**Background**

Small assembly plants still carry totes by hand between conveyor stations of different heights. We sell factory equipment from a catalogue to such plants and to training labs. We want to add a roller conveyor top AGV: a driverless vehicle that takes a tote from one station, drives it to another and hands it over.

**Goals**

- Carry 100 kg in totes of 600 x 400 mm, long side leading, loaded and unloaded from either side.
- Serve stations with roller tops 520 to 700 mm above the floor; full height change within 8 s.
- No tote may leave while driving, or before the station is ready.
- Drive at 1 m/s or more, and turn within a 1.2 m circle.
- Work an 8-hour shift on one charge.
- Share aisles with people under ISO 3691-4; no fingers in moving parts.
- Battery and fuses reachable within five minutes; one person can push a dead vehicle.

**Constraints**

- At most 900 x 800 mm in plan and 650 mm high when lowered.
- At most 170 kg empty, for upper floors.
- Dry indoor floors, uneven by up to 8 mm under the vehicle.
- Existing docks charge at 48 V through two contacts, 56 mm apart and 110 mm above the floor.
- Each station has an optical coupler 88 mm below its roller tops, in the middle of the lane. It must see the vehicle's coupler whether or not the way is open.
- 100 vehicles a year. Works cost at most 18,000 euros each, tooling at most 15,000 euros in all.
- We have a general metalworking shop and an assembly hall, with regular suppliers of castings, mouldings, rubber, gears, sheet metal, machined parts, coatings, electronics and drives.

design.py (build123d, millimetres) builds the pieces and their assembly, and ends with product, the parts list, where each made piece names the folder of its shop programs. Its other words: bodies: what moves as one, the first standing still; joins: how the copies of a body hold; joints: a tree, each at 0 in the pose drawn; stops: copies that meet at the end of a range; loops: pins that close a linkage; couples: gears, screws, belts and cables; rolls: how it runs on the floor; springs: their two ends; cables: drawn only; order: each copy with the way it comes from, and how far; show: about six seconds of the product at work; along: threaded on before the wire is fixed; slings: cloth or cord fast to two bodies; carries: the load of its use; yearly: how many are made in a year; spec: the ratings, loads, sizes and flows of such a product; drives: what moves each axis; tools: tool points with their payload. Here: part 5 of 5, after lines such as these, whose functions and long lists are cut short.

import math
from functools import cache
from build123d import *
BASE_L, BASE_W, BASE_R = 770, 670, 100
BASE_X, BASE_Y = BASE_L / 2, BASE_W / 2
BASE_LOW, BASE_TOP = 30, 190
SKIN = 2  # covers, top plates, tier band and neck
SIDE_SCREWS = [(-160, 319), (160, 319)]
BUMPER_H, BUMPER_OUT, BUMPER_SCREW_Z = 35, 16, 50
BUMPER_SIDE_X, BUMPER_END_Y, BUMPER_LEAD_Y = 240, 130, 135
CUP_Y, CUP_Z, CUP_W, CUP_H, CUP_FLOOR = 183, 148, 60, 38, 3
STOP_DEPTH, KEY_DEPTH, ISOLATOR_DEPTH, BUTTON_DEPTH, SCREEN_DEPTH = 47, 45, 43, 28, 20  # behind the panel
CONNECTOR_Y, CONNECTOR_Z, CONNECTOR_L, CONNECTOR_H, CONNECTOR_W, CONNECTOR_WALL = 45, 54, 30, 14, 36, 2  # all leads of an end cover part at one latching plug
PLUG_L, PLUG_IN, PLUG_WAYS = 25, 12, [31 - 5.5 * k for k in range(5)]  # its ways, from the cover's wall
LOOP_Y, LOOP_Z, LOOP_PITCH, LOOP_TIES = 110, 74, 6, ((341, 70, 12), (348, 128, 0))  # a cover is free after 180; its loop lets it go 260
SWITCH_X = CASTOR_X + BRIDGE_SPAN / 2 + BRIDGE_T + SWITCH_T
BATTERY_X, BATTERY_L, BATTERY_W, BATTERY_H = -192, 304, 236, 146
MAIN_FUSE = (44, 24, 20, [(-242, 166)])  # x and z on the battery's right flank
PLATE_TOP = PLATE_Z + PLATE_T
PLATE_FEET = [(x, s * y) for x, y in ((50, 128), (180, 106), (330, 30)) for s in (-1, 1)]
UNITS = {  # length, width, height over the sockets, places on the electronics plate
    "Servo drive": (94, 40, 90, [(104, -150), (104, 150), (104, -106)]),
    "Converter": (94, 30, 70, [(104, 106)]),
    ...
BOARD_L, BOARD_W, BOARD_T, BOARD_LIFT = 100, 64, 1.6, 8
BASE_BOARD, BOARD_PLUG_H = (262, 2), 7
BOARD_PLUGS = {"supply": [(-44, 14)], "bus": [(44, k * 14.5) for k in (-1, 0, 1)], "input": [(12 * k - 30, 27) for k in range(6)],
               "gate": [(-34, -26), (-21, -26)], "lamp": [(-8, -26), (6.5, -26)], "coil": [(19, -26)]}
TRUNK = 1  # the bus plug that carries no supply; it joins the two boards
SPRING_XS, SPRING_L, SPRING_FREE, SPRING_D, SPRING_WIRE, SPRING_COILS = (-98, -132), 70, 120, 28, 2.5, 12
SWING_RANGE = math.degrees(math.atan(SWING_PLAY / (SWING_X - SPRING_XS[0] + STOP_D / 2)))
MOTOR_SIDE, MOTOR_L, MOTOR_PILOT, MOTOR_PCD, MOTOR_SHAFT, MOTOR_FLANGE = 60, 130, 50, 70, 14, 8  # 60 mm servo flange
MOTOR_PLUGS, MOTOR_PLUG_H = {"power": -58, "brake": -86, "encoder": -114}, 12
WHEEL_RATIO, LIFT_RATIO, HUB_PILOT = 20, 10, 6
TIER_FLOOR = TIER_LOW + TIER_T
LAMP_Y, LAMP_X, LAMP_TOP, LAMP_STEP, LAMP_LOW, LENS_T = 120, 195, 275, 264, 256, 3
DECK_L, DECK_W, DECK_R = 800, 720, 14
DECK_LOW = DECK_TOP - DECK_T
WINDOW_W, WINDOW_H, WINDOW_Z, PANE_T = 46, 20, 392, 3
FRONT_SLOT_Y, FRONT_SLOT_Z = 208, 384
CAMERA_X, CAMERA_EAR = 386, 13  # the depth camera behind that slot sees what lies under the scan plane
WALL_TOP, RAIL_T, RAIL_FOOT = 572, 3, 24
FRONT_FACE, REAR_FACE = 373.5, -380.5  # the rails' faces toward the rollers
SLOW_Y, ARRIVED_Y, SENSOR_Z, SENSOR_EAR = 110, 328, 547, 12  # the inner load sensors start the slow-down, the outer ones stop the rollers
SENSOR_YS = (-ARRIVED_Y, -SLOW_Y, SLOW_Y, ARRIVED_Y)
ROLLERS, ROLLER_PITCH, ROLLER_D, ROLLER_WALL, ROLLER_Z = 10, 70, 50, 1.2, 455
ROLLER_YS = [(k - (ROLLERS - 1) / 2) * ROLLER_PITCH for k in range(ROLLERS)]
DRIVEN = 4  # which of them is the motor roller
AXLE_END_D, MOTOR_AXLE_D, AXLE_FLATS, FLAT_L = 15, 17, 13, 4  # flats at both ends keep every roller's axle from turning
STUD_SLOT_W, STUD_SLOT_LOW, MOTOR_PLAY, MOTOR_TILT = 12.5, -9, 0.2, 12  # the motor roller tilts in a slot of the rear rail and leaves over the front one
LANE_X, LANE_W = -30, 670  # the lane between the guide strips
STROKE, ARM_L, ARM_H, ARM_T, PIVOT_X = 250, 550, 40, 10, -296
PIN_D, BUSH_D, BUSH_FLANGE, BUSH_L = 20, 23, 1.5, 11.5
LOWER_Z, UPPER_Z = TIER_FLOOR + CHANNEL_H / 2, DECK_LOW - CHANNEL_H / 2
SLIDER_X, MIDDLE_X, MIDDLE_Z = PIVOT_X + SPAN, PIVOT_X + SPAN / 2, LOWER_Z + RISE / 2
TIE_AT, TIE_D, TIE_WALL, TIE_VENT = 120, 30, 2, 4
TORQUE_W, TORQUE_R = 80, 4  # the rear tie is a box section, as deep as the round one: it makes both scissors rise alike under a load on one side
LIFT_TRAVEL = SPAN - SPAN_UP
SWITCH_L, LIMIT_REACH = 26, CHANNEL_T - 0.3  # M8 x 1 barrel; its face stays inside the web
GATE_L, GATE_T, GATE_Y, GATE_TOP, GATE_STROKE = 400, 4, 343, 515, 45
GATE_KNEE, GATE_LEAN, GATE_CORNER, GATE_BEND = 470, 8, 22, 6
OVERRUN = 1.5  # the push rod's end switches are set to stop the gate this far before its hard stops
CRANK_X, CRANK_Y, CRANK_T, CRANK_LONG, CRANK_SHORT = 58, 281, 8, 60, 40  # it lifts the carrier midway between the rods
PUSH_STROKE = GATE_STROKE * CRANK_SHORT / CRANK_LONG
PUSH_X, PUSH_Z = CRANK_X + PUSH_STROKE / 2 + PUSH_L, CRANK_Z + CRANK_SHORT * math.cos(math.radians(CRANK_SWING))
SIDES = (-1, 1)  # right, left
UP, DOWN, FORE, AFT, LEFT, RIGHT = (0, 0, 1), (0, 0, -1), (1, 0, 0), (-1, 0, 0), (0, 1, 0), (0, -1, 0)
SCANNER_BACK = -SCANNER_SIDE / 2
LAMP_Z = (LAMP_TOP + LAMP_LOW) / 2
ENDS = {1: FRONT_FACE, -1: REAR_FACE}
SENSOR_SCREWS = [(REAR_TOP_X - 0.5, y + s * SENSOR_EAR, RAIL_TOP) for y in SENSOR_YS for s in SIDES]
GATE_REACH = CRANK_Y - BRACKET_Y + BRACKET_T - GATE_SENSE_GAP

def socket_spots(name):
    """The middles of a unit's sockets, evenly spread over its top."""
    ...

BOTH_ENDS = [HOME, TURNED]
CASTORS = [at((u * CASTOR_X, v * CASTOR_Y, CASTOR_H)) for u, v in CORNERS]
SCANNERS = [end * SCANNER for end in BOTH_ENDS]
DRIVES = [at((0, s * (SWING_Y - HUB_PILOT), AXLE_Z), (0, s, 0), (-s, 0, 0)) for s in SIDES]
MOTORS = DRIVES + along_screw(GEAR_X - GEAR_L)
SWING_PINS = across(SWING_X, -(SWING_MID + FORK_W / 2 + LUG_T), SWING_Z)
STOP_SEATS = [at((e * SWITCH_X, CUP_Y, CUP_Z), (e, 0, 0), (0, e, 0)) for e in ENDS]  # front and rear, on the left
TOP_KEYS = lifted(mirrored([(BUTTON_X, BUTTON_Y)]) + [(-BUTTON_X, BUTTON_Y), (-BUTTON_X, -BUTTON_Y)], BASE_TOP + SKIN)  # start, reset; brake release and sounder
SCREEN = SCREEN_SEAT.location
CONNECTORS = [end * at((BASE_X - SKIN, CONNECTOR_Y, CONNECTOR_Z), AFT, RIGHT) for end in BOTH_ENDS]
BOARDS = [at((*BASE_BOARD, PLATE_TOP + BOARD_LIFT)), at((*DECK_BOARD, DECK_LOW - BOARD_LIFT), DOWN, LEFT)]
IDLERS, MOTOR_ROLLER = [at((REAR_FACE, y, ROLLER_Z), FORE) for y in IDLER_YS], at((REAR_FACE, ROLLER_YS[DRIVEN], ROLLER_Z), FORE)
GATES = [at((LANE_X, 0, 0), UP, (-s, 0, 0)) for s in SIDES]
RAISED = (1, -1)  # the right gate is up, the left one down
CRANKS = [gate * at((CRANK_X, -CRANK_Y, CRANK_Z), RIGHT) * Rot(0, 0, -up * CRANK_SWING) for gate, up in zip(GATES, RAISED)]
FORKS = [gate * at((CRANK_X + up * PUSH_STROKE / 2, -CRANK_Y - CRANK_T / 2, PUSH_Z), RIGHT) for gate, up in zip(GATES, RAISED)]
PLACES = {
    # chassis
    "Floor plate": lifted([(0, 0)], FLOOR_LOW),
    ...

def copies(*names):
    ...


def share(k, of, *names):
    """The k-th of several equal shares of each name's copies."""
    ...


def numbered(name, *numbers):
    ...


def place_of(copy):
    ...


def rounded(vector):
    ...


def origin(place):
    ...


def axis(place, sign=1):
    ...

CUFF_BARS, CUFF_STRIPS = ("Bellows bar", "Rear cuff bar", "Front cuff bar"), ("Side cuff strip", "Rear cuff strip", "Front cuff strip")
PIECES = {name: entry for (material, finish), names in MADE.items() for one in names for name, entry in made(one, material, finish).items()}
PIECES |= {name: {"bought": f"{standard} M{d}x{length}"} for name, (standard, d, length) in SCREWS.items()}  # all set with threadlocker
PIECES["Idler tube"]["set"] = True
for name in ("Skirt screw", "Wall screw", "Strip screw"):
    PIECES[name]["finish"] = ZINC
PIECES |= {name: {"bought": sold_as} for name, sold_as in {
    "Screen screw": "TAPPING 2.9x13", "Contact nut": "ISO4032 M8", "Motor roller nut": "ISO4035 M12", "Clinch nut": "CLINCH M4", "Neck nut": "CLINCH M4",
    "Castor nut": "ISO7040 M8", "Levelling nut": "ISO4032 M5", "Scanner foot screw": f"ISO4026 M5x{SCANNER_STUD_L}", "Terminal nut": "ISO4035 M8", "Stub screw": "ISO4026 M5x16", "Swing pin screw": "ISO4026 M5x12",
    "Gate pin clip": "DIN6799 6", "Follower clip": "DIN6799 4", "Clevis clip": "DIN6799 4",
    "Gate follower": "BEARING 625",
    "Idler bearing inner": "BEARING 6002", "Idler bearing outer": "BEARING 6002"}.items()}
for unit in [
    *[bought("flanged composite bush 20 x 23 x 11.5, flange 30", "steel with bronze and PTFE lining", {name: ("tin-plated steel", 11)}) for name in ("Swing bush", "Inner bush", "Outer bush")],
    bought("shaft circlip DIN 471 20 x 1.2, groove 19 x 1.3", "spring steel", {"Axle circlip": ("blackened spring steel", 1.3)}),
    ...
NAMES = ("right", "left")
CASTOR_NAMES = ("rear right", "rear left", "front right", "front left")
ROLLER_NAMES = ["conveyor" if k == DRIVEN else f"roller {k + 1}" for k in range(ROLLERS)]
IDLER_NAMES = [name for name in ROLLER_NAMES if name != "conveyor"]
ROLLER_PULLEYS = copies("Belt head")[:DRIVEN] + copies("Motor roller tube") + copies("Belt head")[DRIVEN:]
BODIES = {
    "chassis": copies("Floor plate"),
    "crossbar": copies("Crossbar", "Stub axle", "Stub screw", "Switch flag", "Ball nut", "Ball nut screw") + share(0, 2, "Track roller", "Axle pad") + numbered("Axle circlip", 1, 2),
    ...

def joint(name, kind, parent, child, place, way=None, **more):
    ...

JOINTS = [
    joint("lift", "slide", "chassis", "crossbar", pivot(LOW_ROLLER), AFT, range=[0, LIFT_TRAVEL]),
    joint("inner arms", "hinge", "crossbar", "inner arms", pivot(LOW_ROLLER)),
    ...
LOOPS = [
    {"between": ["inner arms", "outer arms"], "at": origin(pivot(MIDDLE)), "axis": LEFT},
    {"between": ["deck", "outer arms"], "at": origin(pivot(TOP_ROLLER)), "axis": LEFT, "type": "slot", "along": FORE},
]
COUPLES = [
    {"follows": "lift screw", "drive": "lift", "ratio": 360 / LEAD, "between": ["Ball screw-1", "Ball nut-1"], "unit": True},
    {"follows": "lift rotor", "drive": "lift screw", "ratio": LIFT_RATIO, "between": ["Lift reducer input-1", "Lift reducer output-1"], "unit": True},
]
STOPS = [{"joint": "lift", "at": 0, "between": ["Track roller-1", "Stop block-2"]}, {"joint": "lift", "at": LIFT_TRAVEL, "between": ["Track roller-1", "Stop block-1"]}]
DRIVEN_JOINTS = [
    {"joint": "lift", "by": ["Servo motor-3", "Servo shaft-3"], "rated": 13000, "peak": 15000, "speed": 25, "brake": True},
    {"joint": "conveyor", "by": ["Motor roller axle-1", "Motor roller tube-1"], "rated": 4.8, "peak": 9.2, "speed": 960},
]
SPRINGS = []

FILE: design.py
for k, (side, s) in enumerate(zip(NAMES, SIDES)):
    n, arm, wheel, rotor, gate = k + 1, f"{side} swing arm", f"{side} wheel", f"{side} rotor", f"{side} gate"
    crank, case, rod = f"{side} crank", f"{side} push rod case", f"{side} push rod"
    BODIES |= {
        arm: share(k, 2, "Swing arm", "Swing bush", "Hub reducer case", "Hub screw") + share(k, 3, "Servo motor", "Motor screw"),
        wheel: share(k, 2, "Hub reducer output", "Wheel rim", "Wheel tread", "Rim screw"),
        rotor: [f"Servo shaft-{n}", f"Hub reducer input-{n}"],
        gate: share(k, 2, "Gate", "Gate pane", "Gate carrier", "Guide bush", "Gate screw"),
        crank: share(k, 2, "Bell crank", "Crank bush", "Follower stud", "Follower screw", "Gate follower", "Follower clip"),
        case: share(k, 2, "Push rod case"),
        rod: share(k, 2, "Push rod", "Clevis pin", "Clevis clip"),
    }
    low, high = sorted((RAISED[k] * OVERRUN, -RAISED[k] * (GATE_STROKE + OVERRUN)))
    JOINTS += [
        joint(arm, "hinge", "chassis", arm, SWING_PINS[k], LEFT, range=[-SWING_RANGE, SWING_RANGE]),
        joint(wheel, "hinge", arm, wheel, place_of(f"Wheel rim-{n}"), LEFT),
        joint(rotor, "hinge", arm, rotor, DRIVES[k], LEFT),
        joint(gate, "slide", "deck", gate, place_of(f"Gate carrier-{n}"), range=[low, high]),
        joint(crank, "hinge", "deck", crank, CRANKS[k]),
        joint(case, "hinge", "deck", case, place_of(f"Push rod case-{n}")),
        joint(rod, "slide", case, rod, FORKS[k], (-s, 0, 0), range=[end * PUSH_STROKE / GATE_STROKE for end in (low, high)]),
    ]
    LOOPS += [{"between": [rod, crank], "at": origin(FORKS[k]), "axis": LEFT},
              {"between": [gate, crank], "at": origin(place_of(f"Gate follower-{n}")), "axis": LEFT, "type": "slot", "along": FORE}]
    COUPLES += [{"follows": rotor, "drive": wheel, "ratio": WHEEL_RATIO, "between": [f"Hub reducer input-{n}", f"Hub reducer output-{n}"], "unit": True}]
    STOPS += [{"joint": arm, "at": -SWING_RANGE, "between": [f"Swing arm-{n}", f"Droop stop-{n}"]}, {"joint": arm, "at": SWING_RANGE, "between": [f"Swing arm-{n}", f"Bump stop-{2 * n}"]},
              {"joint": gate, "at": high, "between": [f"Gate carrier-{n}", f"Gate rod-{2 * n}"]}, {"joint": gate, "at": low, "between": [f"Gate carrier-{n}", f"Rod washer-{2 * n}"]}]
    DRIVEN_JOINTS += [{"joint": wheel, "by": [f"Servo motor-{n}", f"Servo shaft-{n}"], "rated": 23, "peak": 60, "speed": 900, "brake": True},
                      {"joint": gate, "by": [f"Push rod case-{n}", f"Push rod-{n}"], "rated": 210, "peak": 250, "speed": 22, "brake": True}]  # its screw locks itself
    SPRINGS += [{"copy": copy, "from": [arm, origin(place_of(copy))], "to": ["chassis", origin(place_of(copy) * Pos(0, 0, SPRING_L))]} for copy in share(k, 2, "Wheel spring")]
for k, corner in enumerate(CASTOR_NAMES):
    fork, wheel = f"{corner} swivel", f"{corner} castor"
    BODIES |= {fork: share(k, 4, "Castor fork"), wheel: share(k, 4, "Castor wheel")}
    JOINTS += [joint(fork, "hinge", "chassis", fork, CASTORS[k]), joint(wheel, "hinge", fork, wheel, PLACES["Castor wheel"][k])]
for k, name in enumerate(IDLER_NAMES):
    BODIES[name] = share(k, ROLLERS - 1, "Idler tube", "Idler cap", "Belt head", "Idler bearing outer")
    JOINTS.append(joint(name, "hinge", "deck", name, IDLERS[k]))
for k in [*range(DRIVEN - 1, -1, -1), *range(DRIVEN, ROLLERS - 1)]:  # each belt drives the roller further from the motor roller
    led, lead = (k, k + 1) if k < DRIVEN else (k + 1, k)
    COUPLES.append({"follows": ROLLER_NAMES[led], "drive": ROLLER_NAMES[lead], "between": [ROLLER_PULLEYS[led], ROLLER_PULLEYS[lead]], "belt": f"Roller belt-{k + 1}"})


def joined(how, first, second):
    """Joins each of first to its share of second."""
    return [[a, second[k * len(second) // len(first)], how] for k, a in enumerate(first)]


JOINS = [
    *joined("weld", copies("Castor bridge", "Pivot lug", "Post", "Chassis rib"), copies("Floor plate")),  # MAG fillets
    *joined("weld", copies("Post", "Chassis rib"), 2 * copies("Castor bridge")),
    *joined("weld", copies("Chassis rib", "Post cap"), 2 * copies("Post")),  # the four caps are screwed to one flat jig for it
    *joined("weld", copies("Switch plate"), numbered("Castor bridge", 4, 2, 3, 1)),
    *[link for name in ("Lower pillar", "Stop block", "Service prop") for link in joined("weld", copies(name), share(0, 2, "Lift channel"))],  # TIG, on pins through their holes
    *joined("weld", copies("Top tab"), copies("Front top", "Rear top")),
    *[link for name in CUFF_BARS for link in joined("weld", copies(name), copies("Bellows tray", "Bellows frame"))],  # stitches on the inner side
    *[[tube, arm, "weld"] for tube in copies("Tie tube", "Torque tube") for arm in copies("Inner arm")],
    *[["Scissor brace-1", member, "weld"] for member in copies("Inner arm", "Tie tube", "Torque tube")],
    *joined("weld", copies("Cover rib"), copies("Front cover", "Rear cover")),  # TIG stitches on the side away from the top plates
    *joined("weld", copies("Cover foot"), copies("Front cover", "Rear cover")),
    *joined("weld", copies("Front band", "Rear band", "Neck half"), copies("Tier floor")),
    ["Wall cap-1", "Front wall-1", "weld"], ["Finger guard-1", "Belt cover-1", "weld"],
    *joined("weld", copies("Front stay", "Rear stay"), copies("Guide strip")),  # stud-welded before polishing
    *joined("press", copies("Swing bush"), copies("Swing arm")),
    *joined("press", copies("Inner bush"), 3 * copies("Inner arm")),
    *joined("press", copies("Outer bush"), 2 * copies("Outer arm")),
    *joined("glue", copies("Outer arm"), copies("Track axle")),  # retaining compound; shoulders and circlips locate them
    *joined("glue", copies("Axle pad"), copies("Stub axle") + 2 * copies("Track axle")),  # retaining compound
    *joined("glue", copies("Switch flag"), copies("Stub axle")),  # retaining compound
    *joined("press", copies("Clinch nut", "Neck nut"), copies("Side cover", "Neck half")),
    *joined("crimp", copies("Idler cap"), copies("Idler tube")),
    *joined("crimp", copies("Belt head"), copies("Idler tube")),
    *joined("press", copies("Idler bearing outer"), [end for pair in zip(copies("Idler cap"), copies("Belt head")) for end in pair]),
    *joined("press", copies("Guide bush"), copies("Gate carrier")),
    *joined("press", copies("Crank bush"), copies("Bell crank")),
    *joined("press", copies("Droop stop"), copies("Spring post")[::2]),
    *joined("press", copies("Bump stop"), copies("Spring post")),
    *joined("snap", copies("Swing circlip"), copies("Swing pin")),
    *joined("snap", copies("Axle circlip"), copies("Stub axle") + [axle for axle in copies("Track axle", "Middle axle", "Lower axle", "Upper axle") for _ in SIDES]),
    *joined("overmould", copies("Wheel tread"), copies("Wheel rim")),
    *joined("clamp", copies("Hub reducer input", "Lift reducer input"), copies("Servo shaft")),
    ["Coupling-1", "Ball screw-1", "clamp"], ["Coupling-1", "Lift reducer output-1", "clamp"],
    *joined("clamp", copies("Stop contacts", "Key contacts"), copies("Stop button", "Key switch")),
    ["Isolator handle-1", "Isolator-1", "press"],
    *joined("snap", copies("Grommet"), copies("Front cover", "Rear cover")),
    *joined("snap", copies("Cover plug"), copies("Cover socket")),
    *joined("glue", copies("Screen bezel", "Stop cup", "Key cup"), copies("Front cover") + 2 * copies("Front cover", "Rear cover")),
    *joined("glue", copies("Skirt pane"), copies("Deck skirt")),
    *joined("glue", copies("Gate pane"), copies("Gate")),
    ["Screen glass-1", "Touch screen-1", "glue"],
    *joined("glue", copies("Lamp lens"), copies("Front band")),
    *joined("glue", copies("Light strip"), copies("Lamp lens")),
]


# ---------------------------------------------------------------- order of assembly
def put(which, way=None, travel=300):
    return {"put": which, **({"from": list(way), "travel": travel} if way else {})}


def axially(which, travel=60, sign=1):
    """Steps that bring each copy in along its own axis, as a screw goes in."""
    ways = {}
    for copy in which:
        ways.setdefault(tuple(axis(place_of(copy), sign)), []).append(copy)
    return [put(some, way, travel) for way, some in ways.items()]


def clip_on(which):
    """E-clips are pushed on from the side."""
    return [put([copy], rounded(place_of(copy).y_axis.direction), 15) for copy in which]


def group(name, *steps):
    return {"group": name, "steps": list(steps)}


def drive_unit(k):
    out, inward = (0, SIDES[k], 0), (0, -SIDES[k], 0)
    mine = lambda *names: share(k, 2, *names)
    return [
        group(f"wheel {k + 1}", put(mine("Wheel rim")), {"put": mine("Wheel tread"), "in_place": "poured"}),
        group(f"drive {k + 1}", put(mine("Swing arm")), *axially(mine("Swing bush")),
              put(mine("Hub reducer case", "Hub reducer input", "Hub reducer output"), out, 60), *axially(mine("Hub screw")),
              put(share(k, 3, "Servo motor", "Servo shaft"), inward, 100), *axially(share(k, 3, "Motor screw"), 150),
              put([f"@wheel {k + 1}"], out, 80), *axially(mine("Rim screw"))),
        put([f"@drive {k + 1}"], UP), put(mine("Swing pin"), out, 120),
        *clip_on(mine("Swing circlip")), *axially(mine("Swing pin screw")),
    ]


def end_cover_steps(k, *fittings):
    """An end cover with its top and all that they carry; it slides on, and off again for battery and fuses."""
    mine = lambda *names: share(k, 2, *names)
    name, out, inward = ("Front", FORE, AFT) if k == 0 else ("Rear", AFT, FORE)
    keys = copies("Push button", "Sounder")[2 * k:2 * k + 2]
    return [group(f"{name} top", put([f"{name} top-1"]), put(mine("Top tab"), UP, 20), *axially(keys), *axially(mine("Button nut"))),
            group(f"{name} cover", put([f"{name} cover-1"]), put(mine("Cover rib"), UP, 30), put(mine("Cover foot"), DOWN, 30),
                  put(mine("Grommet"), out, 20), put(mine("Safety edge"), out), *axially(mine("Edge screw"), 30), put(mine("Stop cup", "Key cup", "Cover socket"), inward, 200),
                  *axially(mine("Socket screw")), *fittings, put([f"@{name} top"], UP, 60), *axially(mine("Rib screw")),
                  put(mine("Cover plug"), rounded(CONNECTORS[k].x_axis.direction), 20)),  # on its loop from the chassis, with the cover standing before the robot
            put([f"@{name} cover"], out), *axially(mine("Tab screw"), 150)]


def scanner_steps(k):
    mine = lambda *names: share(k, 2, *names)
    return [group(f"scanner {k + 1}", put(mine("Scanner bracket")), *axially(mine("Laser scanner")), *axially(mine("Scanner screw"), 30)), put([f"@scanner {k + 1}"], UP, 100)]


def idler(k):
    mine = lambda *names: share(k, ROLLERS - 1, *names)
    rings = list(zip(mine("Idler bearing inner"), mine("Idler bearing outer")))
    return group(f"idler {k + 1}", put(mine("Idler axle")), put(list(rings[0]), AFT, 40), put(list(rings[1]), FORE, 40),
                 group(f"shell {k + 1}", put(mine("Idler tube")), put(mine("Idler cap"), AFT, 40)), put([f"@shell {k + 1}"], AFT, 780), put(mine("Belt head"), FORE, 80))


def roller_steps(k):
    """An idler drops into the cradles through the belt to its neighbour. No roller is screwed fast until all belts are on."""
    belt = {"put": [f"Roller belt-{k + 1}"], "in_place": "wound"}  # it is hung on both rollers beforehand
    return [idler(k), put([f"@idler {k + 1}"], UP, 200), belt]


def rail_steps(k, name, *path):
    return [group(name, put([f"{name}-1"]), put(share(k, 2, "Axle cradle"), (2 * k - 1, 0, 0), 30), *axially(share(k, 2, "Cradle screw"))),
            {"put": [f"@{name}"], "path": list(path)}, *axially(share(k, 2, "Rail screw"), 200)]


def gate_steps(k):
    s, mine = SIDES[k], lambda *names: share(k, 2, *names)
    out, lean = (0, s, 0), 55 * math.tan(math.radians(GATE_LEAN))
    path = [[0, 0, -GATE_STROKE - 4]] * (RAISED[k] > 0) + [[0, 0, -4]] * (RAISED[k] < 0) + [[0, -s * lean, -55], [0, 0, -100]]
    return [
        group(f"leaf {k + 1}", put(mine("Gate")), put(mine("Gate pane"), out, 20)),
        group(f"gate {k + 1}", put(mine("Gate carrier")), *axially(mine("Guide bush"), 30), put([f"@leaf {k + 1}"], UP, 30), *axially(mine("Gate screw")),
              put(mine("Gate rod"), UP, 120), *axially(mine("Rod washer")), *axially(mine("Rod end screw"))),
        {"put": [f"@gate {k + 1}"], "path": path}, *axially(mine("Rod screw")),  # the rods are tightened in their bushes, and so stand true to them
        group(f"crank {k + 1}", put(mine("Bell crank")), put(mine("Crank bush", "Follower stud"), out, 30), *axially(mine("Follower screw"), 30),
              put(mine("Gate follower"), out, 30), *clip_on(mine("Follower clip")), put(mine("Push rod case", "Push rod"), UP, 50), put(mine("Clevis pin"), (0, -s, 0), 30), *clip_on(mine("Clevis clip"))),
        group(f"gate drive {k + 1}", put(mine("Gate bracket")), put(mine("Gate pin"), out, 30), *axially(mine("Gate pin screw", "Gate switch"), 40),
              put([f"@crank {k + 1}"], out, 40), *clip_on(mine("Gate pin clip"))),
        {"put": [f"@gate drive {k + 1}"], "path": [[0, -s * 15, 0], [0, 0, -200]]}, *axially(mine("Bracket screw"), 150),
    ]


def board_steps(k):
    return [step for name in ("Board standoff", "IO board", "Board screw") for step in axially(share(k, 2, name), 120)]


def channel_steps(k, pillars, *more):
    """Channels 0 and 1 are the lower ones, 2 and 3 the upper ones."""
    s = SIDES[k % 2]
    return [group(f"channel {k + 1}", put([f"Lift channel-{k + 1}"]), put(share(k % 2, 2, *pillars), (0, -s, 0), 40), *more), put([f"@channel {k + 1}"], (0, s, 0), 80)]


SCISSORS = [
    put(["Inner arm-1"]), put(copies("Tie tube", "Torque tube"), LEFT, 30), put(["Inner arm-2"], LEFT, 30), *axially(copies("Scissor brace")), *axially(copies("Inner bush")),
    put(copies("Crossbar"), FORE, 100), *axially(copies("Stub axle"), 80), *axially(copies("Stub screw")),
    put(copies("Middle axle"), LEFT, 420), put(copies("Upper axle"), LEFT, 460),
    *[step for k, s in enumerate(SIDES) for step in (
        group(f"outer arm {k + 1}", put([f"Outer arm-{k + 1}"]), *axially(copies("Outer bush")[k::2])), put([f"@outer arm {k + 1}"], (0, s, 0), 60),
        *[put(copies("Track axle"), LEFT, 60)] * (k == 0))],
    *axially(copies("Roller shim")), *axially(copies("Track roller")), *axially(numbered("Axle circlip", 1, 2, 3, 4, 5, 6, 9, 10)), *axially(copies("Axle pad", "Switch flag")),
]
SCREW_DRIVE = [
    group("thrust beam", put(copies("Thrust beam")), put(copies("Thrust bearing inner", "Thrust bearing outer"), AFT, 40), *axially(copies("Trunnion"))),
    put(["@thrust beam"], DOWN, 150), put(copies("Ball screw", "Ball nut"), FORE, 400), *axially(copies("Ball nut screw")),
    put(copies("Bearing nut"), AFT), put(copies("Coupling"), AFT),
    group("reducer", put(copies("Lantern")), put(copies("Lift reducer case", "Lift reducer input", "Lift reducer output"), AFT, 60), *axially(copies("Reducer screw"), 100)),
    put(["@reducer"], AFT, 320), *axially(copies("Lantern screw")), put(["Servo motor-3", "Servo shaft-3"], AFT, 220), *axially(share(2, 3, "Motor screw"), 200),
    put(copies("Lower axle"), LEFT, 460), *axially(numbered("Axle circlip", 7, 8)),
]
DECK_STEPS = [
    put(copies("Deck plate")), put(copies("Station coupler", "Depth camera"), DOWN, 150), *axially(copies("Coupler screw", "Camera screw")), *gate_steps(0), *gate_steps(1),
    put(copies("Roller drive", "Deck junction"), DOWN, 150), *axially(copies("Roller drive screw", "Junction screw")), *board_steps(1),
    put(copies("Drip sheet"), UP), *axially(copies("Drip sheet screw")), *rail_steps(1, "Rear rail", [0, 0, 60]), put(copies("Load sensor"), AFT, 40), *axially(copies("Sensor screw")),
    *rail_steps(0, "Front rail", [0, 0, 60]),
    {"put": copies("Motor roller axle", "Motor roller tube"), "path": [[30, 0, 30 * math.tan(math.radians(MOTOR_TILT))], [0, 0, 200]],
     "turn": {"at": [REAR_FACE, ROLLER_YS[DRIVEN], ROLLER_Z + MOTOR_AXLE_D / 2], "axis": RIGHT, "angle": MOTOR_TILT}},
    *[step for k in [*range(DRIVEN - 1, -1, -1), *range(DRIVEN, ROLLERS - 1)] for step in roller_steps(k)],
    *axially(copies("Motor roller nut", "Roller screw")),
    group("belt cover", put(copies("Belt cover")), put(copies("Finger guard"), AFT, 20)), put(["@belt cover"], UP, 200),
    *[step for k, e in enumerate(ENDS) for step in (
        group(f"guide {k + 1}", put(share(k, 2, "Guide strip")), put(copies("Front stay" if e > 0 else "Rear stay") + share(k, 2, "Guide post"), (e, 0, 0), 60),
              *axially(share(k, 2, "Strip screw"))), put([f"@guide {k + 1}"], UP, 200))],
    *axially(copies("Guide screw"), 200), *axially(copies("Front stay screw", "Rear stay screw", "Front standoff", "Rear standoff")),
    group("front wall", put(copies("Front wall")), put(copies("Wall cap"), UP, 20)), put(["@front wall"], FORE, 60), put(copies("Rear wall"), AFT, 60), *axially(copies("Wall screw")),
    group("skirt", put(copies("Deck skirt")), *axially(copies("Skirt pane"), 20)), put(["@skirt"], DOWN, 150), put(copies("Rear skirt"), AFT, 30), *axially(copies("Skirt screw")),
    *axially(copies("Frame standoff"), 100), group("frame", put(copies("Bellows frame")), put(share(1, 2, *CUFF_BARS), DOWN, 20)), put(["@frame"], DOWN, 150), *axially(copies("Frame screw")),
]
ORDER = [
    put(copies("Floor plate")), *[put(copies(name), UP, 100) for name in ("Pivot lug", "Castor bridge", "Post", "Chassis rib", "Post cap")],
    *axially(copies("Switch plate")), *axially(copies("Scanner foot screw"), 120),
    *[{"put": share(k, 4, "Castor plate", "Castor fork", "Castor wheel"), "from": DOWN, "travel": 150} for k in range(4)], *axially(copies("Castor screw"), 120), *axially(copies("Castor nut")),
    put(copies("Spring post"), UP, 100), *axially(copies("Spring post screw")), put(copies("Droop stop"), UP, 200), *drive_unit(0), *drive_unit(1),
    *[put(copies(name), UP, 120) for name in ("Bump stop", "Wheel spring", "Spring seat", "Spring seat screw")],
    *[put(share(k, 2, "Stop button", "Stop button head"), axis(seat), 60) for k, seat in enumerate(STOP_SEATS)], *axially(copies("Key switch")), *axially(copies("Isolator"), sign=-1),
    *axially(copies("Switch nut")), *axially(copies("Stop contacts", "Key contacts"), sign=-1), *axially(copies("Isolator handle")),
    *[put(share(k, 3, "Levelling nut"), UP, 40) for k in range(2)], *scanner_steps(0), *scanner_steps(1), put(share(2, 3, "Levelling nut"), UP, 100),
    put(copies("Battery stud"), UP), *axially(copies("Battery stud screw"), 200), put(copies("Static strap"), DOWN, 40), *axially(copies("Strap screw")),
    put(copies("Plate standoff"), UP), put(copies("Electronics plate"), UP), *axially(copies("Plate screw"), 200),
    put(copies(*UNITS, "Battery plug", "Brake release"), UP), *axially(copies("Unit screw"), 200), *board_steps(0),
    *[step for k, s in enumerate(SIDES) for step in (
        group(f"side cover {k + 1}", put(share(k, 2, "Side cover")), put(share(k, 2, "Clinch nut"), DOWN, 20)), put([f"@side cover {k + 1}"], (0, s, 0), 80))],
    *axially(copies("Cover screw")), put(copies("Middle top"), UP, 100), *axially(copies("Top screw")),
    group("lamp tier", put(copies("Tier floor")), put(copies("Front band"), FORE, 400), put(copies("Rear band"), AFT, 400), *[put([half], DOWN, 60) for half in copies("Neck half")],
          *axially(copies("Neck nut"), 20), put(copies("Lamp lens"), UP, 60), put(copies("Light strip"), UP, 60), put(copies("Modem", "Tier standoff"), UP, 60), *axially(copies("Modem screw"))),
    put(["@lamp tier"], UP, 100), *axially(copies("Post screw")),
    group("lift", *SCISSORS, *SCREW_DRIVE, *[step for k in range(2) for step in channel_steps(k, ("Lower pillar", "Stop block"), *axially(share(k, 2, "Service prop")))],
          *axially(share(0, 2, "Axle washer") + copies("Trunnion washer")), *axially(share(0, 2, "Axle screw") + copies("Thrust beam screw", "Limit switch")), *axially(copies("Prop screw"), 120)),
    put(["@lift"], UP, 100), *[put(share(k, 2, "Lift washer"), (0, s, 0), 60) for k, s in enumerate(SIDES)], *axially(copies("Lift screw"), 180),
    *[step for k in range(2) for step in channel_steps(k + 2, ("Upper pillar",), *axially(share(k, 2, "Pillar screw")))],
    *axially(share(1, 2, "Axle washer")), *axially(share(1, 2, "Axle screw")),
    group("tray", put(copies("Bellows tray")), put(share(0, 2, *CUFF_BARS), UP, 20), *axially(copies("Antenna")), *axially(copies("Antenna nut"))),
    put(["@tray"], UP, 200), *axially(copies("Tray screw"), 200), put(copies("Bellows"), UP, 200),
    group("deck", *DECK_STEPS), put(["@deck"], UP, 200), *axially(copies("Deck screw"), 200), *axially(copies(*CUFF_STRIPS), 100), *axially(copies("Bellows screw")),
    group("battery", put(copies("Battery")), *axially(copies("Main fuse")), *axially(copies("Main fuse screw"))), put(["@battery"], AFT, 400), *axially(copies("Battery screw"), 40),
    *end_cover_steps(0, put(copies("Screen bezel"), AFT, 200), put(copies("Touch screen", "Screen glass"), axis(SCREEN, -1), 60), *axially(copies("Screen screw"), 40)),
    *end_cover_steps(1, put(copies("Charge block"), FORE, 200), *axially(copies("Charge block screw")), put(copies("Charge contact"), AFT, 60),
                     *[put(copies(name), FORE, 60) for name in ("Contact nut", "Charge terminal", "Terminal nut")]),
]

# ---------------------------------------------------------------- cables
# 48 V, 60 A, 10 mm2: battery, main fuse on its plus pole, plug, isolator, fuse block. Two contactors in series feed the three servo
#   drives (25 A each, 2.5 mm2) and the deck's roller drive (10 A). The first closes, the precharge relay bridges the second with 22 ohm
#   (2.3 A) for half a second, then that closes too. A third contactor joins the charging contacts (25 A) once docked.
# 24 V, 8 A from the converter (10 A), which the key turns on: computer with screen, modem and camera (3 A), base IO board (3 A),
#   safety controller (5 A), brake release (3 A). Its second input hangs on the charging contacts, so a dock wakes a flat robot.
# Each servo drive: a cable each to its motor, brake and encoder. CAN, safe torque off and the 24 V for logic and brakes
#   come from the safety controller in one cable, which passes from drive to drive; CAN goes on through the plug to the battery.
#   Both end switches of the lift go straight to its drive. The bus ends in 120 ohm in the battery and, by its jumper, on the deck IO board.
# Safety controller, two channels each: both stop buttons, safety edges and scanners, key, reset button, both wheels' encoders, deck down,
#   both gates up. It holds the bumper to 0.1 m/s for the first 400 from each standstill and throughout every turn.
#   It watches the speed and switches the scanners' fields by it, allows over 0.3 m/s only with the deck down, and no
#   travel with a gate that is not up. A stop ramps the wheels down; then the contactors open, the torque goes off, the brakes fall
#   and the deck's 24 V is cut. The sounder warns before each move. The scanners send their scans to the computer.
# Brake release: each wheel's brake coil hangs on a changeover relay in it, at rest on the drive's brake output. Its key throws both coils
#   onto its own cell for a minute, so no drive need be alive; the safety controller inhibits that while the contactors are closed.
# Base IO board: start button, both lamp strips, coil of the charging contactor.
# Along the scissors: 48 V and the CAN trunk, which carries no supply, to the roller drive; the switched 24 V and the gate-up signals to
#   the deck junction; the camera's link. The deck IO board serves two push rods, two gate-down switches, four load sensors and two couplers.
# End covers: screen, start, reset and edge in front, and charge leads, edge, sounder and release key behind, run to the socket on their
#   cover. Its plug hangs on a loop from the chassis, and is drawn with the cover standing clear; the loop then swings out of the battery's way.
RED, DARK, ORANGE, GREEN, GREY, YELLOW = (f"{colour} rubber" for colour in ("red", "black", "orange", "green", "grey", "yellow"))


def cable(d, finish, *way):
    """Straight runs between corners, with bends of a good three diameters; a body's name holds for the corners after it."""
    body, corners = "chassis", []
    for step in way:
        if isinstance(step, str):
            body = step
        else:
            corners.append((body, Vector(step)))
    runs = [(b - a).normalized() for (_, a), (_, b) in zip(corners, corners[1:])]
    through = [(*corners[0], runs[0])]
    for (body, corner), before, after in zip(corners[1:], runs, runs[1:]):
        reach = 3.3 * d * math.tan(math.radians(before.get_angle(after)) / 2)
        through += [(body, corner - before * reach, before), (body, corner + after * reach, after)]
    return {"d": d, "finish": finish, "through": [[body, rounded(point), rounded(run)] for body, point, run in through + [(*corners[-1], runs[-1])]]}


def socket(name, use, k=0):
    return tuple((PLACES[name][k] * Pos(socket_spots(name)[use])).position)


def header(board, use, k=0):
    return tuple((BOARDS[board] * Pos(*BOARD_PLUGS[use][k], BOARD_T + BOARD_PLUG_H)).position)


def onto(z, point, *before):
    """Corners that run at height z, through the points before, and turn into a plug from above or below."""
    return [(x, y, z) for x, y in (*before, point[:2])] + [point]


def away(z, point, *after):
    return onto(z, point, *after[::-1])[::-1]


def hop(z, start, end, *between):
    return [*away(z, start), *onto(z, end, *between)]


def lead(point, way, length):
    """The first two corners of a cable that leaves a point that way."""
    return [tuple(point), tuple(Vector(point) + Vector(way) * length)]


def scanner_lead(k, s, length):
    return lead((SCANNERS[k] * Pos(SCANNER_BACK, s * 10, 35)).position, -SCANNERS[k].x_axis.direction, length)


def motor_plug(k, use):
    return tuple((MOTORS[k] * Pos(0, MOTOR_SIDE / 2 + MOTOR_PLUG_H, MOTOR_PLUGS[use])).position)


def into_the_socket(k, way, length, z=None):
    """The last corners of a lead on the front (0) or rear (1) cover; it drops from the height z, that far before the socket."""
    x, y = BASE_X - SKIN - PLUG_WAYS[way], CONNECTOR_Y + CONNECTOR_L / 2
    return [origin(BOTH_ENDS[k] * Pos(p)) for p in [(x, y + length, z)] * bool(z) + [(x, y + length, CONNECTOR_Z), (x, y, CONNECTOR_Z)]]


def service_loop(k, way):
    """The first corners of a lead from a cover's plug: a free loop across the robot and back, to its first tie."""
    x, y, z = BASE_X - SKIN - PLUG_WAYS[way], -LOOP_Y - LOOP_PITCH * way, LOOP_Z + LOOP_PITCH * way
    back, tie, stagger = LOOP_TIES[k]
    corners = [(x, CONNECTOR_Y - CONNECTOR_L / 2 - PLUG_L, CONNECTOR_Z), (x, y, CONNECTOR_Z), (back, y, z), (back, tie - stagger * way, z)]
    return [origin(BOTH_ENDS[k] * Pos(p)) for p in corners]


def into_the_neck(y, z):
    """Corners of a cable that drops through the tier floor, ahead of the crossbar."""
    return [(WINDOW_X, y, TIER_FLOOR + 6), (WINDOW_X, y, z)]


def ending_on(body, corners):
    """The last two corners move with that body."""
    return [*corners[:-2], body, *corners[-2:]]


def up_the_scissors(d, k):
    """The k-th cable from the neck to the torque tube. It is tied above the lower pivot, round the middle axle and under the tube,
    and next below the upper pivot, so that every span slackens as the deck rises."""
    x, lane, y, z = -279 + 5.5 * k, -24 + 12 * k, -163 + 7 * k, LOWER_Z + 32
    return [(x, lane, IN_NECK), (x, lane, z), (x, y, z), "outer arms", *[(MIDDLE_X + PIN_D / 2 + d / 2 + 0.5, y, MIDDLE_Z + s * 28) for s in SIDES],
            "inner arms", *[origin(place_of("Torque tube-1") * Pos(-s * TORQUE_W / 2, TIE_D / 2 + d / 2 + 1.5, y)) for s in SIDES], "deck"]


FUSES, COMPUTER, SAFETY, DRIVE, PLUG = "Fuse block", "Computer", "Safety controller", "Servo drive", "Battery plug"
RELEASE, PRECHARGE, JUNCTION = "Brake release", "Precharge relay", "Deck junction"
WALL_GAP_X, IN_NECK, UNDER_AXLE, WINDOW_X = SENSOR_SCREWS[0][0], 214, UPPER_Z - 16, 278
LEADS = [tuple((terminal * Pos(27.2, 0, 2.8)).position) for terminal in PLACES["Charge terminal"]]
ISOLATOR_X, STOP_X, KEY_X = ISOLATOR_DEPTH - SWITCH_X, SWITCH_X - STOP_DEPTH, SWITCH_X - KEY_DEPTH  # their backs
START, RESET, RELEASE_KEY, SOUNDER = (origin(key * Pos(0, 0, -BUTTON_DEPTH)) for key in TOP_KEYS)
LIMITS = [origin(place * Pos(0, 0, SWITCH_L - LIMIT_REACH)) for place in PLACES["Limit switch"]]
GATE_SWITCHES = [origin(place * Pos(0, 0, SWITCH_L - GATE_REACH)) for place in PLACES["Gate switch"]]
AERIALS = [origin(place * Pos(0, 0, -10)) for place in PLACES["Antenna"]]
PUSH_LEADS = [origin(gate * Pos(PUSH_X - 37, -CRANK_Y - CRANK_T / 2, PUSH_Z - 13)) for gate in GATES]
COUPLER_LEADS = [origin(place * Pos(-8, 12, WINDOW_Z - DECK_LOW)) for place in PLACES["Station coupler"]]
LAMP_X_IN = BASE_X - SKIN - LENS_T - 4
CABLES = [
    # 48 V
    cable(6, RED, socket("Main fuse", "plus"), *onto(MAIN_FUSE[3][0][1], socket(PLUG, "plus in"))),
    cable(6, DARK, (socket(PLUG, "minus in")[0], -BATTERY_W / 2, 145), *onto(145, socket(PLUG, "minus in"))),
    cable(6, RED, (ISOLATOR_X, socket(PLUG, "plus")[1], CUP_Z), *onto(CUP_Z, socket(PLUG, "plus"))),
    cable(6, RED, *lead((ISOLATOR_X, -192, CUP_Z), FORE, 30), *onto(145, socket(FUSES, "plus"), (43, -139))),
    cable(6, DARK, *hop(177, socket(PLUG, "minus"), socket(FUSES, "minus"), (-200, -179), (-150, -181))),
    cable(6, RED, *hop(139, socket(FUSES, "to contactors"), socket("Contactor", "B"), (190, -90))),
    cable(6, RED, *hop(127, socket("Contactor", "A"), socket("Contactor", "A", 1))),
    cable(6, RED, *hop(139, socket("Contactor", "B", 1), socket(FUSES, "from contactors"))),
    cable(3, RED, *hop(117, socket("Contactor", "tap A", 1), socket(PRECHARGE, "B"))),
    cable(3, RED, *hop(121, socket("Contactor", "tap B", 1), socket(PRECHARGE, "A"))),
    cable(7, DARK, *hop(170, socket(FUSES, "drive 1"), socket(DRIVE, "48 V"))),
    cable(7, DARK, *hop(166, socket(FUSES, "drive 2"), socket(DRIVE, "48 V", 1))),
    cable(7, DARK, *hop(180, socket(FUSES, "drive 3"), socket(DRIVE, "48 V", 2))),
    cable(5, DARK, *hop(139, socket(FUSES, "converter"), socket("Converter", "48 V"))),
    cable(5, RED, *lead(LEADS[0], RIGHT, 45), *into_the_socket(1, 3, 40)),
    cable(5, RED, *service_loop(1, 3), (-83, -126, 101), (-35, -122, 130), *onto(128, socket("Contactor", "A", 2))),
    cable(5, DARK, *lead(LEADS[1], PLACES["Charge terminal"][1].x_axis.direction, 10), *into_the_socket(1, 4, 55, 146)),
    cable(5, DARK, *service_loop(1, 4), (-137, -128, 163), (-46, -129, 159), *onto(134, socket(FUSES, "charge return"), (101, -2))),
    cable(5, RED, *hop(162, socket("Contactor", "B", 2), socket(FUSES, "charge"))),
    cable(3, RED, *hop(138, socket("Contactor", "tap A", 2), socket("Converter", "dock"))),
    # motors and encoders
    cable(7, ORANGE, *ending_on("right swing arm", hop(166, socket(DRIVE, "motor"), motor_plug(0, "power")))),
    cable(5, GREEN, *ending_on("right swing arm", hop(160, socket(DRIVE, "encoder"), motor_plug(0, "encoder"), (70, -130)))),
    cable(7, ORANGE, *ending_on("left swing arm", hop(165, socket(DRIVE, "motor", 1), motor_plug(1, "power")))),
    cable(5, GREEN, *ending_on("left swing arm", hop(159, socket(DRIVE, "encoder", 1), motor_plug(1, "encoder")))),
    cable(7, ORANGE, *away(208, socket(DRIVE, "motor", 2), (-192, -48)), *onto(340, motor_plug(2, "power"), (-192, -48))),
    cable(5, GREEN, *away(197, socket(DRIVE, "encoder", 2), (-166, -44), (-188, -49)), *onto(332, motor_plug(2, "encoder"), (-239, -37))),
    cable(3, GREY, *away(220, socket(DRIVE, "brake", 2), (-215, -38)), *onto(330, motor_plug(2, "brake"), (-215, -38))),
    # 24 V, CAN and data
    cable(4, GREY, *hop(136, socket("Converter", "24 V"), socket(FUSES, "24 V in"), (242, -29))),
    cable(4, GREY, *hop(116, socket(FUSES, "computer"), socket(COMPUTER, "24 V"))),
    cable(4, GREY, *hop(156, socket(FUSES, "safety"), socket(SAFETY, "24 V"))),
    cable(4, GREY, *hop(106, socket(FUSES, "board"), header(0, "supply"))),
    cable(4, GREY, *hop(177, socket(FUSES, "release"), socket(RELEASE, "24 V"))),
    cable(4, GREY, *hop(116, socket(COMPUTER, "bus"), header(0, "bus"))),
    cable(4, GREY, *hop(165, header(0, "bus", 2), socket(SAFETY, "bus in"))),
    cable(4, GREY, *hop(169, socket(SAFETY, "bus out"), socket(DRIVE, "bus in", 1))),
    cable(4, GREY, *hop(187, socket(DRIVE, "bus out", 1), socket(DRIVE, "bus in", 2))),
    cable(4, GREY, *hop(157, socket(DRIVE, "bus out", 2), socket(DRIVE, "bus in"), (103, -111))),
    cable(4, GREY, *hop(155, socket(DRIVE, "bus out"), socket(PLUG, "bus out"), (-112, -229))),
    cable(4, GREY, (socket(PLUG, "bus in")[0], -BATTERY_W / 2, 142), *onto(142, socket(PLUG, "bus in"))),
    cable(5, GREY, *lead(origin(SCREEN * Pos(85, 0, -SCREEN_DEPTH / 2)), LEFT, 28), *into_the_socket(0, 2, 50)),
    cable(5, GREY, *service_loop(0, 2), (311, 23, 95), *onto(121, socket(COMPUTER, "screen"))),
    cable(4, GREY, *away(222, socket(COMPUTER, "modem"), (-170, 44)), *onto(288, socket("Modem", "link"), (-170, 44))),
    cable(3, DARK, *lead(AERIALS[0], DOWN, 11), *onto(286, socket("Modem", "antenna 1"), (-296, -12))),
    cable(3, DARK, *lead(AERIALS[1], DOWN, 10), (320, 185, 264), *into_the_neck(96, 228), (-140, 44, 232), *onto(284, socket("Modem", "antenna 2"), (-130, 83))),
    cable(5, GREEN, *scanner_lead(0, -1, 18), (210, -123, 161), *onto(142, socket(COMPUTER, "front scanner"))),
    cable(5, GREEN, *scanner_lead(1, -1, 6), *onto(116, socket(COMPUTER, "rear scanner"))),
    # stop circuit
    cable(3, YELLOW, *hop(151, socket(SAFETY, "coil 1"), socket("Contactor", "coil"))),
    cable(3, YELLOW, *hop(156, socket(SAFETY, "coil 2"), socket("Contactor", "coil", 1))),
    cable(3, YELLOW, *hop(152, socket(SAFETY, "precharge"), socket(PRECHARGE, "coil"))),
    cable(5, YELLOW, *scanner_lead(0, 1, 9), *onto(167, socket(SAFETY, "front scanner"))),
    cable(5, YELLOW, *scanner_lead(1, 1, 7), *onto(174, socket(SAFETY, "rear scanner"))),
    cable(4, YELLOW, *lead((STOP_X, CUP_Y - 5, 161), AFT, 11), *onto(153, socket(SAFETY, "front stop"))),
    cable(4, YELLOW, *lead((-STOP_X, CUP_Y - 5, CUP_Z), FORE, 31), *onto(174, socket(SAFETY, "rear stop"), (-177, 196))),
    cable(4, YELLOW, *lead((KEY_X, 5 - CUP_Y, CUP_Z), AFT, 17), *onto(156, socket(SAFETY, "key"), (321, -69), (331, 4))),
    cable(3, GREY, *lead((KEY_X, -5 - CUP_Y, CUP_Z), AFT, 8), *onto(143, socket("Converter", "enable"), (161, 75))),

    cable(3, YELLOW, *lead(RESET, DOWN, 30), *into_the_socket(0, 1, 70)),
    cable(3, YELLOW, *service_loop(0, 1), (325, 82, 96), *onto(161, socket(SAFETY, "reset"), (326, 112))),
    cable(4, YELLOW, *lead((BASE_X + 2, BUMPER_LEAD_Y, BUMPER_SCREW_Z), AFT, 20), *into_the_socket(0, 3, 30)),
    cable(4, YELLOW, *service_loop(0, 3), (330, 58, 109), *onto(157, socket(SAFETY, "front edge"), (323, 91))),
    cable(4, YELLOW, *lead((-BASE_X - 2, -BUMPER_LEAD_Y, BUMPER_SCREW_Z), FORE, 24), *into_the_socket(1, 2, 30)),
    cable(4, YELLOW, *service_loop(1, 2), (-81, -128, 86), (-40, -135, 152), *onto(173, socket(SAFETY, "rear edge"), (40, -81))),
    cable(4, YELLOW, *hop(157, socket(DRIVE, "speed"), socket(SAFETY, "right wheel"))),
    cable(4, YELLOW, *hop(182, socket(DRIVE, "speed", 1), socket(SAFETY, "left wheel"))),
    cable(3, GREY, *lead(SOUNDER, DOWN, 30), *into_the_socket(1, 1, 70)),
    cable(3, GREY, *service_loop(1, 1), (-76, -136, 89), (-24, -126, 133), *onto(172, socket(SAFETY, "sounder"), (53, -84))),
    cable(3, YELLOW, *lead(LIMITS[0], LEFT, 10), (133, 263, 257), (306, 229, 253), (300, 117, 266), *into_the_neck(78, 232), (168, -17, 198), *onto(152, socket(DRIVE, "input 1", 2))),
    cable(3, YELLOW, *lead(LIMITS[1], LEFT, 12), (306, 252, 270), (300, 117, 275), *into_the_neck(66, 232), (185, -6, 198), *onto(152, socket(DRIVE, "input 2", 2))),
    cable(3, YELLOW, *lead(LIMITS[2], RIGHT, 12), (306, -252, 261), (307, -196, 253), *into_the_neck(-84, 224), (181, -64, 198), *onto(152, socket(SAFETY, "deck down"), (216, -25))),
    # brake release
    cable(3, YELLOW, *hop(152, socket(SAFETY, "inhibit"), socket(RELEASE, "inhibit"))),
    cable(3, GREY, *lead(RELEASE_KEY, DOWN, 16), (-354, -100, 148), (-354, -100, CONNECTOR_Z), *into_the_socket(1, 0, 15)),
    cable(3, GREY, *service_loop(1, 0), (-35, -128, 74), (-35, 60, 74), (-35, 130, 150), *onto(153, socket(RELEASE, "button"), (95, 185), (220, 185))),
    cable(3, GREY, *hop(162, socket(DRIVE, "brake", 1), socket(RELEASE, "left drive"), (165, 178))),
    cable(3, GREY, *ending_on("left swing arm", hop(147, socket(RELEASE, "left coil"), motor_plug(1, "brake"), (160, 188), (40, 157)))),
    cable(3, GREY, *hop(178, socket(DRIVE, "brake"), socket(RELEASE, "right drive"))),
    cable(3, GREY, *ending_on("right swing arm", hop(147, socket(RELEASE, "right coil"), motor_plug(0, "brake")))),
    # base IO board
    cable(3, GREY, *hop(120, header(0, "coil"), socket("Contactor", "coil", 2))),
    cable(3, GREY, *lead(START, DOWN, 5), (340, -89, 121), (342, 34, 99), *into_the_socket(0, 0, 10, 69)),
    cable(3, GREY, *service_loop(0, 0), (326, 41, 85), (323, 36, 87), *onto(75, header(0, "input", 5))),
    cable(3, GREY, *lead((LAMP_X_IN, -126, LAMP_Z), AFT, 6), (340, -110, 262), *into_the_neck(-66, 232), (175, -71, 200), *onto(100, header(0, "lamp"))),
    cable(3, GREY, *lead((LAMP_X_IN, 126, LAMP_Z), AFT, 6), (354, 111, 262), *into_the_neck(54, 226), (185, 43, 198), *onto(136, header(0, "lamp", 1), (201, 35))),
    cable(3, GREEN, *hop(115, (*PLATE_FEET[3], PLATE_TOP + 2.2), (*SIDE_SCREWS[1], BASE_TOP - 4), (164, 153))),
    # up the scissors
    cable(6, DARK, *away(117, socket(FUSES, "deck"), (210, -39)), (-12, -34, IN_NECK), *up_the_scissors(6, 0), (PIVOT_X, -163, UNDER_AXLE), *onto(365, socket("Roller drive", "48 V"))),
    cable(4, GREY, *away(81, header(0, "bus", TRUNK), (230, -4)), (7, -15, IN_NECK), *up_the_scissors(4, 1), (PIVOT_X, -156, UNDER_AXLE), *onto(375, socket("Roller drive", "bus in"))),
    cable(5, YELLOW, *away(159, socket(SAFETY, "deck"), (207, 52)), (34, -7, IN_NECK), *up_the_scissors(5, 2), (PIVOT_X, -149, UNDER_AXLE), *onto(377, socket(JUNCTION, "trunk"))),
    cable(4, GREEN, *away(IN_NECK, socket(COMPUTER, "camera"), (-26, 8)), *up_the_scissors(4, 3), (-278, -142, UNDER_AXLE), (-278, -142, 410), (306, 175, 410), *lead((CAMERA_X - 18, FRONT_SLOT_Y, 400), AFT, 8)[::-1]),
    # deck
    cable(4, ORANGE, "deck", (-393, ROLLER_YS[DRIVEN], ROLLER_Z - 4), *onto(372, socket("Roller drive", "motor"), (-393, ROLLER_YS[DRIVEN]))),
    cable(4, GREY, "deck", *hop(370, socket("Roller drive", "bus out"), header(1, "bus", TRUNK))),
    cable(4, YELLOW, "deck", *hop(379, socket(JUNCTION, "board"), header(1, "supply"))),
    cable(3, GREY, "deck", (WALL_GAP_X, SENSOR_YS[0], SENSOR_Z - 9), (WALL_GAP_X, SENSOR_YS[0], 514), (-395, 34, 514), *onto(388, header(1, "input"), (-395, 34))),
    cable(3, GREY, "deck", (WALL_GAP_X, SENSOR_YS[1], SENSOR_Z - 9), (WALL_GAP_X, SENSOR_YS[1], 524), (-391, 30, 524), *onto(384, header(1, "input", 1), (-391, 30))),
    cable(3, GREY, "deck", (WALL_GAP_X, SENSOR_YS[2], SENSOR_Z - 9), (WALL_GAP_X, SENSOR_YS[2], 524), (-391, 35, 524), *onto(388, header(1, "input", 2), (-391, 35), (-313, 43))),
    cable(3, GREY, "deck", (WALL_GAP_X, SENSOR_YS[3], SENSOR_Z - 9), (WALL_GAP_X, SENSOR_YS[3], 514), (-395, 39, 514), *onto(388, header(1, "input", 3), (-395, 39))),
    cable(3, YELLOW, "deck", *lead(GATE_SWITCHES[0], LEFT, 12), *onto(343, socket(JUNCTION, "right gate"), (-318, -239))),
    cable(3, YELLOW, "deck", *lead(GATE_SWITCHES[2], RIGHT, 13), *onto(375, socket(JUNCTION, "left gate"), (-325, 228))),
    cable(3, GREY, "deck", *lead(GATE_SWITCHES[1], LEFT, 13), *onto(382, header(1, "input", 4), (-326, -227))),
    cable(3, GREY, "deck", *lead(GATE_SWITCHES[3], RIGHT, 11), *onto(370, header(1, "input", 5), (-327, 226))),
    cable(4, GREY, "right push rod case", *lead(PUSH_LEADS[0], DOWN, 16), "deck", *onto(365, header(1, "gate"), (66, -262), (-332, -228))),
    cable(4, GREY, "left push rod case", *lead(PUSH_LEADS[1], DOWN, 17), "deck", *onto(382, header(1, "gate", 1), (-336, 221))),
    cable(3, GREY, "deck", *lead(COUPLER_LEADS[0], LEFT, 10), *onto(360, header(1, "bus"), (-324, -232))),
    cable(3, GREY, "deck", *lead(COUPLER_LEADS[1], RIGHT, 12), *onto(386, header(1, "bus", 2), (-323, 234))),
]

product = {
    "name": "Roller-top mobile robot with lifting deck",
    "yearly": 100,
    "pieces": PIECES,
    "bodies": BODIES,
    "joins": JOINS,
    "joints": JOINTS,
    "loops": LOOPS,
    "couples": COUPLES,
    "stops": STOPS,
    "springs": SPRINGS,
    "slings": [["Bellows-1", "chassis", "deck"]],
    "drives": DRIVEN_JOINTS,
    "cables": CABLES,
    "tools": [{"on": "Motor roller axle-1", "at": [LANE_X, 0, ROLLER_Z + ROLLER_D / 2], "payload_kg": 100}],
    "rolls": {"along": FORE, "wheels": [[f"{side} wheel", f"Wheel tread-{k + 1}"] for k, side in enumerate(NAMES)]
              + [[f"{corner} castor", f"Castor wheel-{k + 1}"] for k, corner in enumerate(CASTOR_NAMES)]},
    "order": ORDER,
    "show": [
        {"move": {"roll": 400, "left gate": GATE_STROKE}, "seconds": 1.2},
        {"move": {"lift": LIFT_TRAVEL}, "seconds": 1.5},
        {"move": {"right gate": -GATE_STROKE}, "seconds": 0.5},
        {"move": {"conveyor": 1080}, "seconds": 1.2, "steady": True},
        {"move": {"lift": 0, "right gate": 0}, "seconds": 1.3},
        {"move": {"roll": 0, "left gate": 0}, "seconds": 1},
    ],
    "carries": [{"on": copies("Idler tube")[1:-1], "newtons": 1000}],
    "spec": {"grams": 135000, "size": [BASE_L + 2 * BUMPER_OUT, DECK_W, WALL_TOP], "volts": 48, "run_hours": 8},
}
